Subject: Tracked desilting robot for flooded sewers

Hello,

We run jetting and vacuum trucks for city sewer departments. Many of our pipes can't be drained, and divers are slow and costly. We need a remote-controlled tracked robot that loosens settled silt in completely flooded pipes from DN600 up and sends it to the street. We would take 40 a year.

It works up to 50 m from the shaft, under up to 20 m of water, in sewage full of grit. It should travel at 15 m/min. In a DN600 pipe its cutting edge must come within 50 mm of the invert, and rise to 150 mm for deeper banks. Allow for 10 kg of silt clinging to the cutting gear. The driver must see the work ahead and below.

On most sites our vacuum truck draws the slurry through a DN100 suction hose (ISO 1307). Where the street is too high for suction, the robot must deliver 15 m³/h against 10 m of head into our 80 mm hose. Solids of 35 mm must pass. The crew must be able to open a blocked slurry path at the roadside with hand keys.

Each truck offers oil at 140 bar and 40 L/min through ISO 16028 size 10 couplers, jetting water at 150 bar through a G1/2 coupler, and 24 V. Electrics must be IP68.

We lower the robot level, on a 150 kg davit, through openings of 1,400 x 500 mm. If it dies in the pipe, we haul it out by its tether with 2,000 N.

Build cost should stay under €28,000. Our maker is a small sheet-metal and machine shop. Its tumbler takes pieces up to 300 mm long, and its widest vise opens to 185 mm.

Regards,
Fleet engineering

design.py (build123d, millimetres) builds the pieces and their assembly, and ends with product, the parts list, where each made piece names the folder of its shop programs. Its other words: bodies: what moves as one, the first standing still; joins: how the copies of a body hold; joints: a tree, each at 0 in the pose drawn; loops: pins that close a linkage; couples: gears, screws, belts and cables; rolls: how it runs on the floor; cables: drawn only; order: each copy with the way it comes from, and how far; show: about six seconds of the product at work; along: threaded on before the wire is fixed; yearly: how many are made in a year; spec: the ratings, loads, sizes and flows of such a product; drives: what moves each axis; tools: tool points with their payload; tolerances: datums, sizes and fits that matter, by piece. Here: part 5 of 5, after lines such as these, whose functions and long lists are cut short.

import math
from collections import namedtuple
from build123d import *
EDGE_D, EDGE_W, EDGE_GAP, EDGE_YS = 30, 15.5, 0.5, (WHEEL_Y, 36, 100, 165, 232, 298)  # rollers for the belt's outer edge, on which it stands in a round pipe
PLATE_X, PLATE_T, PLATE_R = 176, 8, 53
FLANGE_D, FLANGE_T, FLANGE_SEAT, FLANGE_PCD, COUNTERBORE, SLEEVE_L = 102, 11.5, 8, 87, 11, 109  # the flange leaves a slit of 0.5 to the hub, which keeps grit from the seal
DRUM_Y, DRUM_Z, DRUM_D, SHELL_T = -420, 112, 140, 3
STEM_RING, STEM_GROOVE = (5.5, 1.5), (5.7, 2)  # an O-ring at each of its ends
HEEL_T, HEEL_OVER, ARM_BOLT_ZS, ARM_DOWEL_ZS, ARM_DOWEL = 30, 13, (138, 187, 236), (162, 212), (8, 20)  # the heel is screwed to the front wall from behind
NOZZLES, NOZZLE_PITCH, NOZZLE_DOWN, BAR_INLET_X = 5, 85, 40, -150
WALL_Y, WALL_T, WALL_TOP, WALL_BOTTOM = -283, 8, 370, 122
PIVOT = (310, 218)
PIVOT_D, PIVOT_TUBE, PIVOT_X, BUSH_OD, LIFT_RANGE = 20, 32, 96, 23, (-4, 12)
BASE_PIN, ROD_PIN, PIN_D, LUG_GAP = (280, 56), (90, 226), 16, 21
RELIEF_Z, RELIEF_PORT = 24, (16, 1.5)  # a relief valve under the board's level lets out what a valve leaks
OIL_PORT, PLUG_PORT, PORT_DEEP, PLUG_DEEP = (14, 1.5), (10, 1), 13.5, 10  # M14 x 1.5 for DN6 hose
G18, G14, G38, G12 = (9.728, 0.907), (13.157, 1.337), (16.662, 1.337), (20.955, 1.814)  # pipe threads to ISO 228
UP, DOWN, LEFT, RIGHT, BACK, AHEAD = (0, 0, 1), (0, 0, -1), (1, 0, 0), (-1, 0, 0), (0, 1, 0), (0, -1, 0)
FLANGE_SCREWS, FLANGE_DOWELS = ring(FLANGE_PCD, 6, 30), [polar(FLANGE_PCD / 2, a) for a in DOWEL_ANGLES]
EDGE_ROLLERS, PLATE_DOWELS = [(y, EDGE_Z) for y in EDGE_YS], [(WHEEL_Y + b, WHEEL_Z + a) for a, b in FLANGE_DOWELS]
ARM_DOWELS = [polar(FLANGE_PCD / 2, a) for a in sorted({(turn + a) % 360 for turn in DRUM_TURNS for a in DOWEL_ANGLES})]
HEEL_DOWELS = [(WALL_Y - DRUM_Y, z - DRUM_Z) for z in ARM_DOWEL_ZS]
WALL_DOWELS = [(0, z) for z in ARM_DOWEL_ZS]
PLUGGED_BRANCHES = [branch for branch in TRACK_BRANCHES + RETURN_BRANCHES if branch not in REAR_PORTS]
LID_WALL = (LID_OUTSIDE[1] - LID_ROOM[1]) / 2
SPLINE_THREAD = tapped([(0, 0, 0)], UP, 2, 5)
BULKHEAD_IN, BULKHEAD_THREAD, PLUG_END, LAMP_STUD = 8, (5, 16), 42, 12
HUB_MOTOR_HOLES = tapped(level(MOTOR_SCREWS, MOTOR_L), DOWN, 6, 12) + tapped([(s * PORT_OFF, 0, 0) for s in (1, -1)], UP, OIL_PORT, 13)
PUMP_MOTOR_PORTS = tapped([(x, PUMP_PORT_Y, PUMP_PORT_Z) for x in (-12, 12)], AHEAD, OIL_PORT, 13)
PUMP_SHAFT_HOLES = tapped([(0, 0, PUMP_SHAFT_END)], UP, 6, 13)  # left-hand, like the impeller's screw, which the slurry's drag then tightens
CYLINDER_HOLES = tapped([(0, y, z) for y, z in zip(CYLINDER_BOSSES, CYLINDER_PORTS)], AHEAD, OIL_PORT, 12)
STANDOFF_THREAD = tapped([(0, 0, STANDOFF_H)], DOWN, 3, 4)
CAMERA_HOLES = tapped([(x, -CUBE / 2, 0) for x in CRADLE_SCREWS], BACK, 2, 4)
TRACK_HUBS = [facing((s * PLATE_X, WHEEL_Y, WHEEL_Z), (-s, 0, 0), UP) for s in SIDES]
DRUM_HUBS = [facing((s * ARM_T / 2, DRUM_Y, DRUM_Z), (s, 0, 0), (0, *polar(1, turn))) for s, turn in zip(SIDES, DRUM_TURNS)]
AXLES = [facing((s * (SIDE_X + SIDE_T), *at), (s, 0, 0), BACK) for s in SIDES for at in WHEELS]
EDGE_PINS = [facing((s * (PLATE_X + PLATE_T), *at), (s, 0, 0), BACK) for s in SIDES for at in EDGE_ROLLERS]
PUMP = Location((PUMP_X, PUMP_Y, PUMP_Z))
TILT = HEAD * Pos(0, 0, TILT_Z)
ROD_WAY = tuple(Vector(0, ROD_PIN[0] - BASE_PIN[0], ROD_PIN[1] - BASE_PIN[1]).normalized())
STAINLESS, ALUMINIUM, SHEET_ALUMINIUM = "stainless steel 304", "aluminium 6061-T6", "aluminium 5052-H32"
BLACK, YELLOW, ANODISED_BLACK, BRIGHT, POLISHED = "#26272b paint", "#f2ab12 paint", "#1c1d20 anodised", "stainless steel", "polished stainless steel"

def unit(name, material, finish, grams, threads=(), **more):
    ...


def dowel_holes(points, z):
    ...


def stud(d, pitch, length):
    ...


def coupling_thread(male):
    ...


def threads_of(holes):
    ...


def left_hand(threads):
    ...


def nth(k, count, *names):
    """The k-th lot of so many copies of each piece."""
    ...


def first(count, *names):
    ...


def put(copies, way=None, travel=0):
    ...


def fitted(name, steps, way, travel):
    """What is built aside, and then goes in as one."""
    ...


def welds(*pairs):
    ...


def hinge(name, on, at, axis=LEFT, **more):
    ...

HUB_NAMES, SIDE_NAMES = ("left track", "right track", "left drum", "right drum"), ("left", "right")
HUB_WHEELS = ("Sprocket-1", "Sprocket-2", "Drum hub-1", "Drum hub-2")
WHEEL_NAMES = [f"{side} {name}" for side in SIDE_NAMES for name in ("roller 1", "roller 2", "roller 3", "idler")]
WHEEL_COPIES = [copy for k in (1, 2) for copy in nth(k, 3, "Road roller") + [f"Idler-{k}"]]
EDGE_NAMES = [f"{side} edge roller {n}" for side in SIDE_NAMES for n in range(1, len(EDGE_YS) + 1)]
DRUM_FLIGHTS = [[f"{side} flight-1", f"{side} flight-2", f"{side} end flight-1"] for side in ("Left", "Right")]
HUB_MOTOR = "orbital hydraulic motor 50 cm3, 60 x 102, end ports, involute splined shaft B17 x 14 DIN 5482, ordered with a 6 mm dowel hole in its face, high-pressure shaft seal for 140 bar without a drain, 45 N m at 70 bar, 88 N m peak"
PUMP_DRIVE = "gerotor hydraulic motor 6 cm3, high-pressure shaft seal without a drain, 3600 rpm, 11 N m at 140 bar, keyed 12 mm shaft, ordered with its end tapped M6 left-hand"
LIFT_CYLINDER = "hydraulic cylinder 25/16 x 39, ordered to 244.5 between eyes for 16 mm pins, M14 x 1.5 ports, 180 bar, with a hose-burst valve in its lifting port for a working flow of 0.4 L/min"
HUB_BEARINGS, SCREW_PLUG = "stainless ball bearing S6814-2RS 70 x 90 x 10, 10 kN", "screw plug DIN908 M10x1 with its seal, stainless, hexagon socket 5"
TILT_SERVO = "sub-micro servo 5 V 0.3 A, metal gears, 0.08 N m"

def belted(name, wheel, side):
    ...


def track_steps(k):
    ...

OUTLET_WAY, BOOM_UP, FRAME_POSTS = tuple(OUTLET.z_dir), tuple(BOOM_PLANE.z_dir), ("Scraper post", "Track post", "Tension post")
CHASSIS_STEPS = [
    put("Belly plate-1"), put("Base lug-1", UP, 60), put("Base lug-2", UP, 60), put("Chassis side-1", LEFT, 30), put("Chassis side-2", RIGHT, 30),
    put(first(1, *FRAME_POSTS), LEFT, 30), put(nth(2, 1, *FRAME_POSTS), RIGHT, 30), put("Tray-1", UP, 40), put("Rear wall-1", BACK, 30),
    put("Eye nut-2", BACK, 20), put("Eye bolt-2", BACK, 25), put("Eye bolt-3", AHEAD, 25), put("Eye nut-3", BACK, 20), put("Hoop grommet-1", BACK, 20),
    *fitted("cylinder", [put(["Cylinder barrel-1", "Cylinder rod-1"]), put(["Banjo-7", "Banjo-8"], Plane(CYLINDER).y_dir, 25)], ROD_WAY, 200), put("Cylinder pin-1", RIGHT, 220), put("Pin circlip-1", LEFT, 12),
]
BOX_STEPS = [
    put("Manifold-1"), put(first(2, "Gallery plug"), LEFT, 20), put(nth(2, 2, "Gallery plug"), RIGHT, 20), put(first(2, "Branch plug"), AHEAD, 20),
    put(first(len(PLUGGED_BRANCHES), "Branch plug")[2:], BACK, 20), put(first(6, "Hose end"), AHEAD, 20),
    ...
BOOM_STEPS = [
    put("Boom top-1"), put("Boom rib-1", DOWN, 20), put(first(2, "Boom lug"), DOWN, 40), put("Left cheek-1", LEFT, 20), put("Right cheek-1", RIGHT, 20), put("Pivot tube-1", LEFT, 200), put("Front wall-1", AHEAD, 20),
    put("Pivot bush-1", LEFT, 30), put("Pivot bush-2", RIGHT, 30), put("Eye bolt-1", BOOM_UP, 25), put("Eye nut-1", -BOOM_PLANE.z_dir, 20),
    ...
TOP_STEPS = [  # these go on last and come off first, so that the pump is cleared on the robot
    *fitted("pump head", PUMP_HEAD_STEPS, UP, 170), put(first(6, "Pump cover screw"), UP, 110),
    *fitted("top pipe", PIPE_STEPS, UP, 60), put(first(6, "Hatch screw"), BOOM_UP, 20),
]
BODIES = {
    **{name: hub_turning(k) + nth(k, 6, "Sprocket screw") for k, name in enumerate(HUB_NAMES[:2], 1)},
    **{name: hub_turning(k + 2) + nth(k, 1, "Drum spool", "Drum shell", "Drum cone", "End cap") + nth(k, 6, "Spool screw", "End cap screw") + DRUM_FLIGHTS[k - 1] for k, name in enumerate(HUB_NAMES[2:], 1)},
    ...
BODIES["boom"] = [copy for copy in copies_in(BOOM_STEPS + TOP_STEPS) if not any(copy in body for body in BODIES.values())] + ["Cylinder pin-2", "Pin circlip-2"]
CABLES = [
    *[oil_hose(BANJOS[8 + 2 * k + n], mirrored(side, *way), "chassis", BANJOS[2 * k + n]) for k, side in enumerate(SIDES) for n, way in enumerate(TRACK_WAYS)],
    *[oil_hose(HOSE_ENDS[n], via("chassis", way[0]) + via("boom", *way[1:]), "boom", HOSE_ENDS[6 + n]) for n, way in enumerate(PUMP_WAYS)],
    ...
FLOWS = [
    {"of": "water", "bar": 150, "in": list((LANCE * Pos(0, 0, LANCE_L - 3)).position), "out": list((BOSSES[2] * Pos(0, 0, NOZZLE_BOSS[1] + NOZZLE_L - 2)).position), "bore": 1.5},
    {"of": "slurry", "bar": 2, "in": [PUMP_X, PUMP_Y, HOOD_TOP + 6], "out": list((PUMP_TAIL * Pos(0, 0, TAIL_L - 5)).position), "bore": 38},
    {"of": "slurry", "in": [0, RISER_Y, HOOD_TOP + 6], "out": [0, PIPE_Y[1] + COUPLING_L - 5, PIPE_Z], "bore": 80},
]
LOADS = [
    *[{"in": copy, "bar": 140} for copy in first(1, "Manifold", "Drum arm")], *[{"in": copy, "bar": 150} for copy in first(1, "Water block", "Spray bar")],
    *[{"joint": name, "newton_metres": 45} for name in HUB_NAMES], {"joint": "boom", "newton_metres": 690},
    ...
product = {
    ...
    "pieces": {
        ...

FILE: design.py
        "Port ring": {"bought": "ORING {}x{}".format(*STEM_RING), "material": "rubber NBR"},
        "Port seal": unit("self-centring bonded seal for M14, 14.7 x 21 x 1.5, stainless with an nbr lip", STAINLESS, BRIGHT, 1.8),
        "Screw seal": unit("bonded seal for M6, 6.7 x 11 x 1, stainless with an nbr lip", STAINLESS, BRIGHT, 0.5),
        "Riser grommet": unit("pipe grommet for 88.9 mm pipe in a 96 mm hole, nbr", "rubber", "black rubber", 14),
        "Hoop grommet": unit("open grommet, bore 92, for a 96 mm hole in 8 mm plate, nbr", "rubber", "black rubber", 12),
        "Vacuum cap": unit("reinforced end cap for a 102 mm tail, nbr", "rubber", "black rubber", 115),
        "Tail cap": unit("reinforced end cap for an 80 mm tail, nbr", "rubber", "black rubber", 78),
        "Vacuum clamp": unit("worm-drive hose clamp 100 to 120 x 12, DIN 3017, stainless", STAINLESS, BRIGHT, 38),
        "Tail clamp": unit("worm-drive hose clamp 70 to 90 x 12, DIN 3017, stainless", STAINLESS, BRIGHT, 32),
        "Hub circlip": unit("shaft circlip DIN 471 70 x 2.5, groove 67 x 2.65, stainless", "stainless spring steel 301", BRIGHT, 22, flexible=True),
        "Axle circlip": unit("shaft circlip DIN 471 15 x 1, groove 14.3 x 1.1, stainless", "stainless spring steel 301", BRIGHT, 0.7, flexible=True),
        "Edge circlip": unit("shaft circlip DIN 471 12 x 1, groove 11.5 x 1.1, stainless", "stainless spring steel 301", BRIGHT, 0.5, flexible=True),
        "Pin circlip": unit("shaft circlip DIN 471 16 x 1, groove 15.2 x 1.1, stainless", "stainless spring steel 301", BRIGHT, 0.7, flexible=True),
        "Pump key": unit("feather key 4 x 4 x 16 to DIN 6885 A", "steel C45", "bright steel", 1.9),
        "Pivot bush": unit("flanged plain bush 20 x 23 x 21.5, flange 30, plastic", "filled pa6 with solid lubricant", "dark grey plastic", 3.8),
        "Rubber track": unit("endless corded rubber track belt 126 wide, 34 pitches of 31.4", "rubber", "black rubber", 1900),
        "Hub motor": unit(HUB_MOTOR, "steel", "black paint", 1990, threads_of(HUB_MOTOR_HOLES)),
        "Hub motor shaft": unit(HUB_MOTOR, "steel", "ground steel", 110),
        "Pump motor": unit(PUMP_DRIVE, "steel", "black paint", 2100, threads_of(PUMP_MOTOR_PORTS)),
        "Pump motor shaft": unit(PUMP_DRIVE, "steel", "ground steel", 65, left_hand(threads_of(PUMP_SHAFT_HOLES))),
        "Cylinder barrel": unit(LIFT_CYLINDER, "steel", "black paint", 760, threads_of(CYLINDER_HOLES)),
        "Cylinder rod": unit(LIFT_CYLINDER, "steel, hard chromed", "chrome", 500),
        "Track valve": unit("proportional 4/3 solenoid valve NG4, face ISO 4401-02 with its locating pin, closed centre, 4 L/min, coils 26 ohm 0.6 A, with its port seals", "steel", "zinc steel", 650),
        "Motor valve": unit("proportional 4/3 solenoid valve NG4, face ISO 4401-02 with its locating pin, A and B open to T at rest, 20 L/min, coils 26 ohm 0.6 A, with its port seals", "steel", "zinc steel", 650),
        "Lift valve": unit("4/3 solenoid seat valve NG4, face ISO 4401-02 with its locating pin, leak-free at rest, orifice for 0.4 L/min, coils 24 V 0.6 A, with its port seals", "steel", "zinc steel", 650),
        "Case relief valve": unit("submersible case relief valve, M16 x 1.5 with its O-ring, stainless, opens at 0.5 bar over the water outside, 40 L/min at 2 bar", STAINLESS, BRIGHT, 50, stud(*RELIEF_PORT, LID_WALL)),
        "Hose end": unit("crimped hose end DN6, M14 x 1.5 swivel stud with its seal, stainless", STAINLESS, BRIGHT, 45, stud(*OIL_PORT, 11)),
        "Banjo": unit("banjo hose end DN6 with its seals and low hollow bolt M14 x 1.5, hexagon socket 8, stainless", STAINLESS, BRIGHT, 75, stud(*OIL_PORT, 11)),
        **{name: unit(SCREW_PLUG, STAINLESS, BRIGHT, 7, stud(*PLUG_PORT, 8)) for name in ("Gallery plug", "Oil plug", "Test plug")},
        "Pressure coupler": unit("male flat-face quick coupler ISO 16028 size 10 on a long stud M18 x 1.5 with its seal", STAINLESS, BRIGHT, 175, stud(18, 1.5, 11)),
        "Return coupler": unit("female flat-face quick coupler ISO 16028 size 10 with a sleeve lock, on a long stud M18 x 1.5 with its seal", STAINLESS, BRIGHT, 310, stud(18, 1.5, 11)),

        "Water inlet": unit("quick coupler nipple G1/2 with its seal, 250 bar, stainless", STAINLESS, BRIGHT, 85, stud(*G12, 14)),
        "Water hose end": unit("crimped hose end DN13, G3/8 swivel stud with its seal, stainless", STAINLESS, BRIGHT, 130, stud(*G38, 12)),
        "Bar hose end": unit("crimped standpipe hose end DN13, G1/4 swivel stud with its seal, stainless", STAINLESS, BRIGHT, 175, stud(*G14, 12)),
        "Nozzle": unit("jet nozzle G1/8 with its seal, 1.6 mm ceramic insert, 250 bar", STAINLESS, BRIGHT, 17, stud(*G18, 10)),
        "Eye bolt": unit("swivelling lifting eye M10, stainless, for 300 kg in any direction", STAINLESS, BRIGHT, 100, stud(10, 1.5, 17)),
        "Bulkhead socket": unit("keyed wet-mate bulkhead socket, 6 pins, 24 V 3 A, M12 x 1.5 with its O-ring and pigtail", "brass", "nickel-plated", 22, stud(12, 1.5, BULKHEAD_IN) + coupling_thread(True)),
        "Cable plug": unit("keyed wet-mate plug, 6 pins, with a locking sleeve M12 x 1, moulded on its cable", "brass", "black plastic", 18, coupling_thread(False)),
        "Status lamp": unit("sealed green LED indicator 5 V 10 mA, M10 x 1 with its O-ring and two-core lead, IP68", "aluminium", "#35d08a plastic", 5, stud(*PLUG_PORT, LAMP_STUD)),
        "Lens": unit("green indicator lens for a 12 mm hole", "acrylic", "#58d0a8 plastic", 0.5),
        "Standoff": unit("hexagon standoff M3 x 5, male and female, brass", "brass", "nickel-plated", 1.1, stud(3, 0.5, 5) + threads_of(STANDOFF_THREAD)),
        "Tether connector": unit("wet-mate power socket for the tether's plug, 8 pins, 24 V 10 A, M16 x 1.5 with its O-ring", "brass", "black rubber", 90, stud(16, 1.5, 9)),
        "Oil pressure sensor": unit("pressure sensor 0 to 250 bar, 5 V, M10 x 1 with its seal", STAINLESS, BRIGHT, 45, stud(10, 1, 8)),
        "Depth sensor": unit("water depth sensor 0 to 3 bar, 5 V, M10 x 1 with its seal", STAINLESS, BRIGHT, 40, stud(10, 1, 8)),
        "Boom angle sensor": unit("potted inclinometer 5 V, IP68", "aluminium", ANODISED_BLACK, 45),
        "Junction module": unit("potted junction module 24 V with lamp driver and 5 V 1 A output", "epoxy", "black plastic", 18),
        "Lamp": unit("sealed LED lamp module 26 mm, 24 V 6 W, with its O-ring", "aluminium", "#fdfbc8 plastic", 18),
        "Dome": unit("acrylic dome port 64 mm, flange 78", "acrylic", "clear", 30),
        "Camera": unit("cube camera module 14 mm, 1080p, 5 V 0.2 A", "aluminium", "black plastic", 6, threads_of(CAMERA_HOLES)),
        "Tilt servo": unit(TILT_SERVO, "plastic", "black plastic", 5),
        "Tilt servo output": unit(TILT_SERVO, "brass", "brass", 1, threads_of(SPLINE_THREAD)),
    },
    "tolerances": {
        "Motor sleeve": dowel_holes(FLANGE_DOWELS, FLANGE_T / 2), "Track plate": dowel_holes(PLATE_DOWELS, PLATE_T / 2),
        "Drum arm": dowel_holes(ARM_DOWELS + [(x - (ARM_DOWEL[1] - WALL_T) / 2, y) for x, y in HEEL_DOWELS], 0), "Front wall": dowel_holes(WALL_DOWELS, WALL_T / 2),
    },
    "bodies": {"chassis": ["Belly plate-1"], **BODIES},
    "joins": [
        *welds(  # TIG
            ("Belly plate-1", *first(2, "Chassis side", "Base lug")), ("Tray-1", *first(2, "Chassis side"), "Rear wall-1"),
            *[(f"Chassis side-{k}", *nth(k, 1, *FRAME_POSTS)) for k in (1, 2)], ("Rear wall-1", "Eye nut-2"),  # outside, where the valve box's lid doesn't meet it
            ("Boom top-1", *first(1, "Front wall", "Boom rib"), *first(2, "Boom lug")), *[(lug, "Boom rib-1", "Pivot tube-1") for lug in first(2, "Boom lug")],
            *[(f"{side} cheek-1", *first(1, "Boom top", "Front wall", "Pivot tube", "Boom rib")) for side in ("Left", "Right")],
            ("Elbow leg-1", "Elbow arm-1", "Hatch-1"), ("Top pipe-1", *first(1, "Elbow arm", "Pipe coupling"), *first(2, "Pipe rib")),
            *[(piece, *first(2, "Pipe strut"), "Pipe gusset-1") for piece in ("Top pipe-1", "Hatch-1")],
            *[(plate, *first(1, "Left hood wall", "Right hood wall", "Screen bar"), *first(2, "Skid web")) for plate in ("Hood floor-1", "Hood top-1")],
            ("Hood top-1", "Riser-1", "Inlet pipe-1"), ("Pump deck-1", "Riser-1", "Inlet pipe-1"),
            ("Spray bar-1", *first(2, "Bar plug"), *first(NOZZLES, "Nozzle boss"), "Inlet boss-1", "Bar ear-1"),  # the other ear slides, so that the bolts can clamp the arm
            *[(f"Drum shell-{k}", f"Drum cone-{k}", *DRUM_FLIGHTS[k - 1][:2]) for k in (1, 2)], *[(f"Drum cone-{k}", DRUM_FLIGHTS[k - 1][2]) for k in (1, 2)],
        ),
        *[[copy, WHEEL_COPIES[k - 1], "press"] for k in range(1, 9) for copy in nth(k, 2, "Wheel bearing outer", "Wheel seal")],
        *[[copy, f"Track plate-{k}", "press"] for k in (1, 2) for copy in nth(k, len(EDGE_YS), "Edge pin")],
        *[[copy, BODIES[name][0], "press"] for name in EDGE_NAMES for copy in BODIES[name][1:]],
        *[[copy, f"Motor sleeve-{k}", "press"] for k in range(1, 5) for copy in nth(k, 1, "Flange dowel", "Diamond pin", "Motor dowel")],
        *[[f"Wear ring-{k}", f"Motor sleeve-{k}", "glue"] for k in range(1, 5)],  # retaining compound, which also seals the seat
        *[[copy, "Drum arm-1", "press"] for copy in first(1, "Arm dowel", "Arm diamond pin", "Link plug")],
        *[[copy, "Manifold-1", "press"] for copy in first(len(PLUGGED_BRANCHES), "Branch plug")],
        *[[copy, HUB_WHEELS[k - 1], "press"] for k in range(1, 5) for copy in nth(k, 2, "Hub bearing outer") + [f"Hub seal-{k}"]],
        *[[f"End seal-{k}", f"Drive cap-{k}", "press"] for k in range(1, 5)],
        *[[copy, "Pivot tube-1", "press"] for copy in first(2, "Pivot bush")],
        ["Seal seat-1", "Pump cover-1", "press"], ["Face seal-1", "Impeller-1", "press"], ["Pump bearing inner-1", "Impeller-1", "press"],
        *[join for line, tail in (("Vacuum", "Pipe coupling-1"), ("Tail", "Outlet tail-1")) for join in ([f"{line} cap-1", tail, "press"], [f"{line} clamp-1", f"{line} cap-1", "clamp"])],
        ["Camera cradle-1", "Tilt servo output-1", "press"], ["Junction module-1", "Head base-1", "glue"], ["Lens-1", "Yellow cover-1", "glue"],
    ],
    "joints": [
        *[hinge(name, "chassis", hub.position) for name, hub in zip(HUB_NAMES, TRACK_HUBS)],
        *[hinge(name, "chassis", axle.position) for name, axle in zip(WHEEL_NAMES, AXLES)],
        *[hinge(name, "chassis", pin.position) for name, pin in zip(EDGE_NAMES, EDGE_PINS)],
        hinge("boom", "chassis", (0, *PIVOT), RIGHT, range=list(LIFT_RANGE)),
        hinge("cylinder", "chassis", (0, *BASE_PIN)),
        {"name": "rod", "type": "slide", "on": "cylinder", "moves": "rod", "at": [0, *ROD_PIN], "axis": list(ROD_WAY)},
        *[hinge(name, "boom", hub.position) for name, hub in zip(HUB_NAMES[2:], DRUM_HUBS)],
        hinge("impeller", "boom", PUMP.position, UP),
        hinge("camera tilt", "boom", TILT.position, RIGHT, range=[-45, 45]),
    ],
    "loops": [{"between": ["rod", "boom"], "at": [0, *ROD_PIN], "axis": list(LEFT)}],
    "couples": [
        *[belted(name, WHEEL_COPIES[k], k // 4) for k, name in enumerate(WHEEL_NAMES)],
        *[belted(name, f"Edge roller-{k + 1}", k // len(EDGE_YS)) for k, name in enumerate(EDGE_NAMES)],
    ],
    "drives": [
        *[{"joint": name, "by": nth(k, 1, "Hub motor", "Hub motor shaft"), "rated": 45, "peak": 88, "speed": 270 if k < 3 else 720} for k, name in enumerate(HUB_NAMES, 1)],
        {"joint": "boom", "by": ["Cylinder barrel-1", "Cylinder rod-1"], "rated": 690, "peak": 960, "speed": 5},
        {"joint": "impeller", "by": ["Pump motor-1", "Pump motor shaft-1"], "rated": 7, "peak": 11, "speed": 17400},
        {"joint": "camera tilt", "by": ["Tilt servo-1", "Tilt servo output-1"], "rated": 0.04, "peak": 0.08, "speed": 60},
    ],
    "tools": [{"on": "Drum arm-1", "at": [0, DRUM_Y, DRUM_Z], "payload_kg": 10}],
    "rolls": {"along": list(AHEAD), "wheels": [[name, wheel] for name, wheel in zip(HUB_NAMES[:2], HUB_WHEELS)]},
    # Oil: 140 bar, 40 L/min from the power pack at the surface, which has the relief valve and the filter, in through the male coupler and out through the female one.
    #   One valve and two hoses each for the left track, the pump, the lift, the drum and the right track.
    #   The drum's motors are in series: 6 L/min turn both at 120 rpm, and each takes the share of the 140 bar that its load asks for.
    #   At rest the track valves lock their motors, the lift's seat valve holds the boom, and pump and drum run out freely.
    #   A leak inside the valve box leaves through the case relief valve: the whole supply would raise the box to 2 bar, 4.4 kN on its cover.
    # Water: 150 bar from the jetting truck, through the water block and the black hose to the spray bar.
    # Slurry: from the hood through the pump into a hose on its tail, which runs aft through the hoop, or through the top pipe to the vacuum truck.
    #   The hose goes on in place of one cap and takes its clamp; the other line keeps its cap.
    # Hubs, wheels and edge rollers are packed with water-resistant grease. The pump's seal chamber is filled to four fifths with white oil, for the seal's faces;
    #   the bearing stands above that oil, and has its own grease between two seals.
    # The tether's strength member is shackled to the rear eye, and the hoses are strapped to it, so that no plug, tail or coupler takes their pull.
    # 24 V, 6 A: from the console through the tether connector to the board, behind its 5 A fuse. It feeds the ten coils (0.6 A each, five at a time;
    #   one MOSFET and diode each, one three-core lead a valve) and, through the head cable, the junction module with both lamps (0.5 A).
    #   Each proportional coil is pulsed, and its current is held by its valve's shunt: a hot coil needs 19 V for 0.6 A.
    # 5 V, 0.5 A: from the board's converter, for its controller, the RS-485 link, the status lamp and the three sensors (depth, oil pressure, boom angle; a lead each).
    #   The sensors' plugs are JST PH, all with one pin-out; the valves' are JST XH, so that neither lead fits the other's socket.
    # 5 V, 1 A: from the junction module, for the camera and the tilt servo. Their pulse and video run in the head cable.
    # The stop button on the console cuts the 24 V, so that all valves spring to rest, and unloads the power pack; the board drops the coils when its link is lost.
    "cables": CABLES,
    # Screws in metal are set with medium threadlocker, which also keeps stainless from galling.
    "order": [
        *CHASSIS_STEPS, *track_steps(1), *track_steps(2),
        *fitted("valve box", BOX_STEPS, UP, 150), put(first(4, "Manifold screw"), DOWN, 18), put(nth(5, 2, "Banjo"), LEFT, 30), put(nth(6, 2, "Banjo"), RIGHT, 30),
        put(first(1, "Pressure coupler", "Return coupler"), BACK, 50), put(first(2, "Cable plug"), AHEAD, 25),
        *fitted("water", [put("Water block-1"), put("Water inlet-1", BACK, 20), put("Water hose end-1", UP, 20)], BACK, 50), put(first(2, "Water block screw"), BACK, 110),
        *fitted("boom", BOOM_STEPS, UP, 300), put("Pivot shaft-1", LEFT, 220),
        *[put(f"{name}-{k}", way, 30) for k, way in ((1, LEFT), (2, RIGHT)) for name in ("Pivot washer", "Pivot screw")],
        put("Cylinder pin-2", RIGHT, 130), put("Pin circlip-2", LEFT, 12),
        *TOP_STEPS,
        {"group": "cover", "steps": [put("Yellow cover-1"), put("Lens-1", UP, 10)]}, {"put": ["@cover"], "path": [[0, 0, 55], [-240, 0, 0]]},
        *[put(copies, way, 20) for k, way in ((1, LEFT), (2, RIGHT)) for copies in (f"Side panel-{k}", nth(k, 2, "Panel screw"))],
    ],
    "show": [
        {"move": {"boom": 11, "camera tilt": -35, "roll": 120}, "seconds": 1.5},
        {"move": {"boom": 0, "camera tilt": -10, "left drum": 360, "right drum": 360, "impeller": 720}, "seconds": 1.2},
        {"move": {"roll": 420, "left drum": 1440, "right drum": 1440, "impeller": 3600}, "seconds": 2.5, "steady": True},
        {"move": {"roll": 300, "boom": 8, "camera tilt": 30, "left drum": 1800, "right drum": 1800, "impeller": 4320}, "seconds": 1.3},
    ],
    "spec": {"grams": 126000, "volts": 24, "ip": 68, "flows": FLOWS, "loads": LOADS},
}
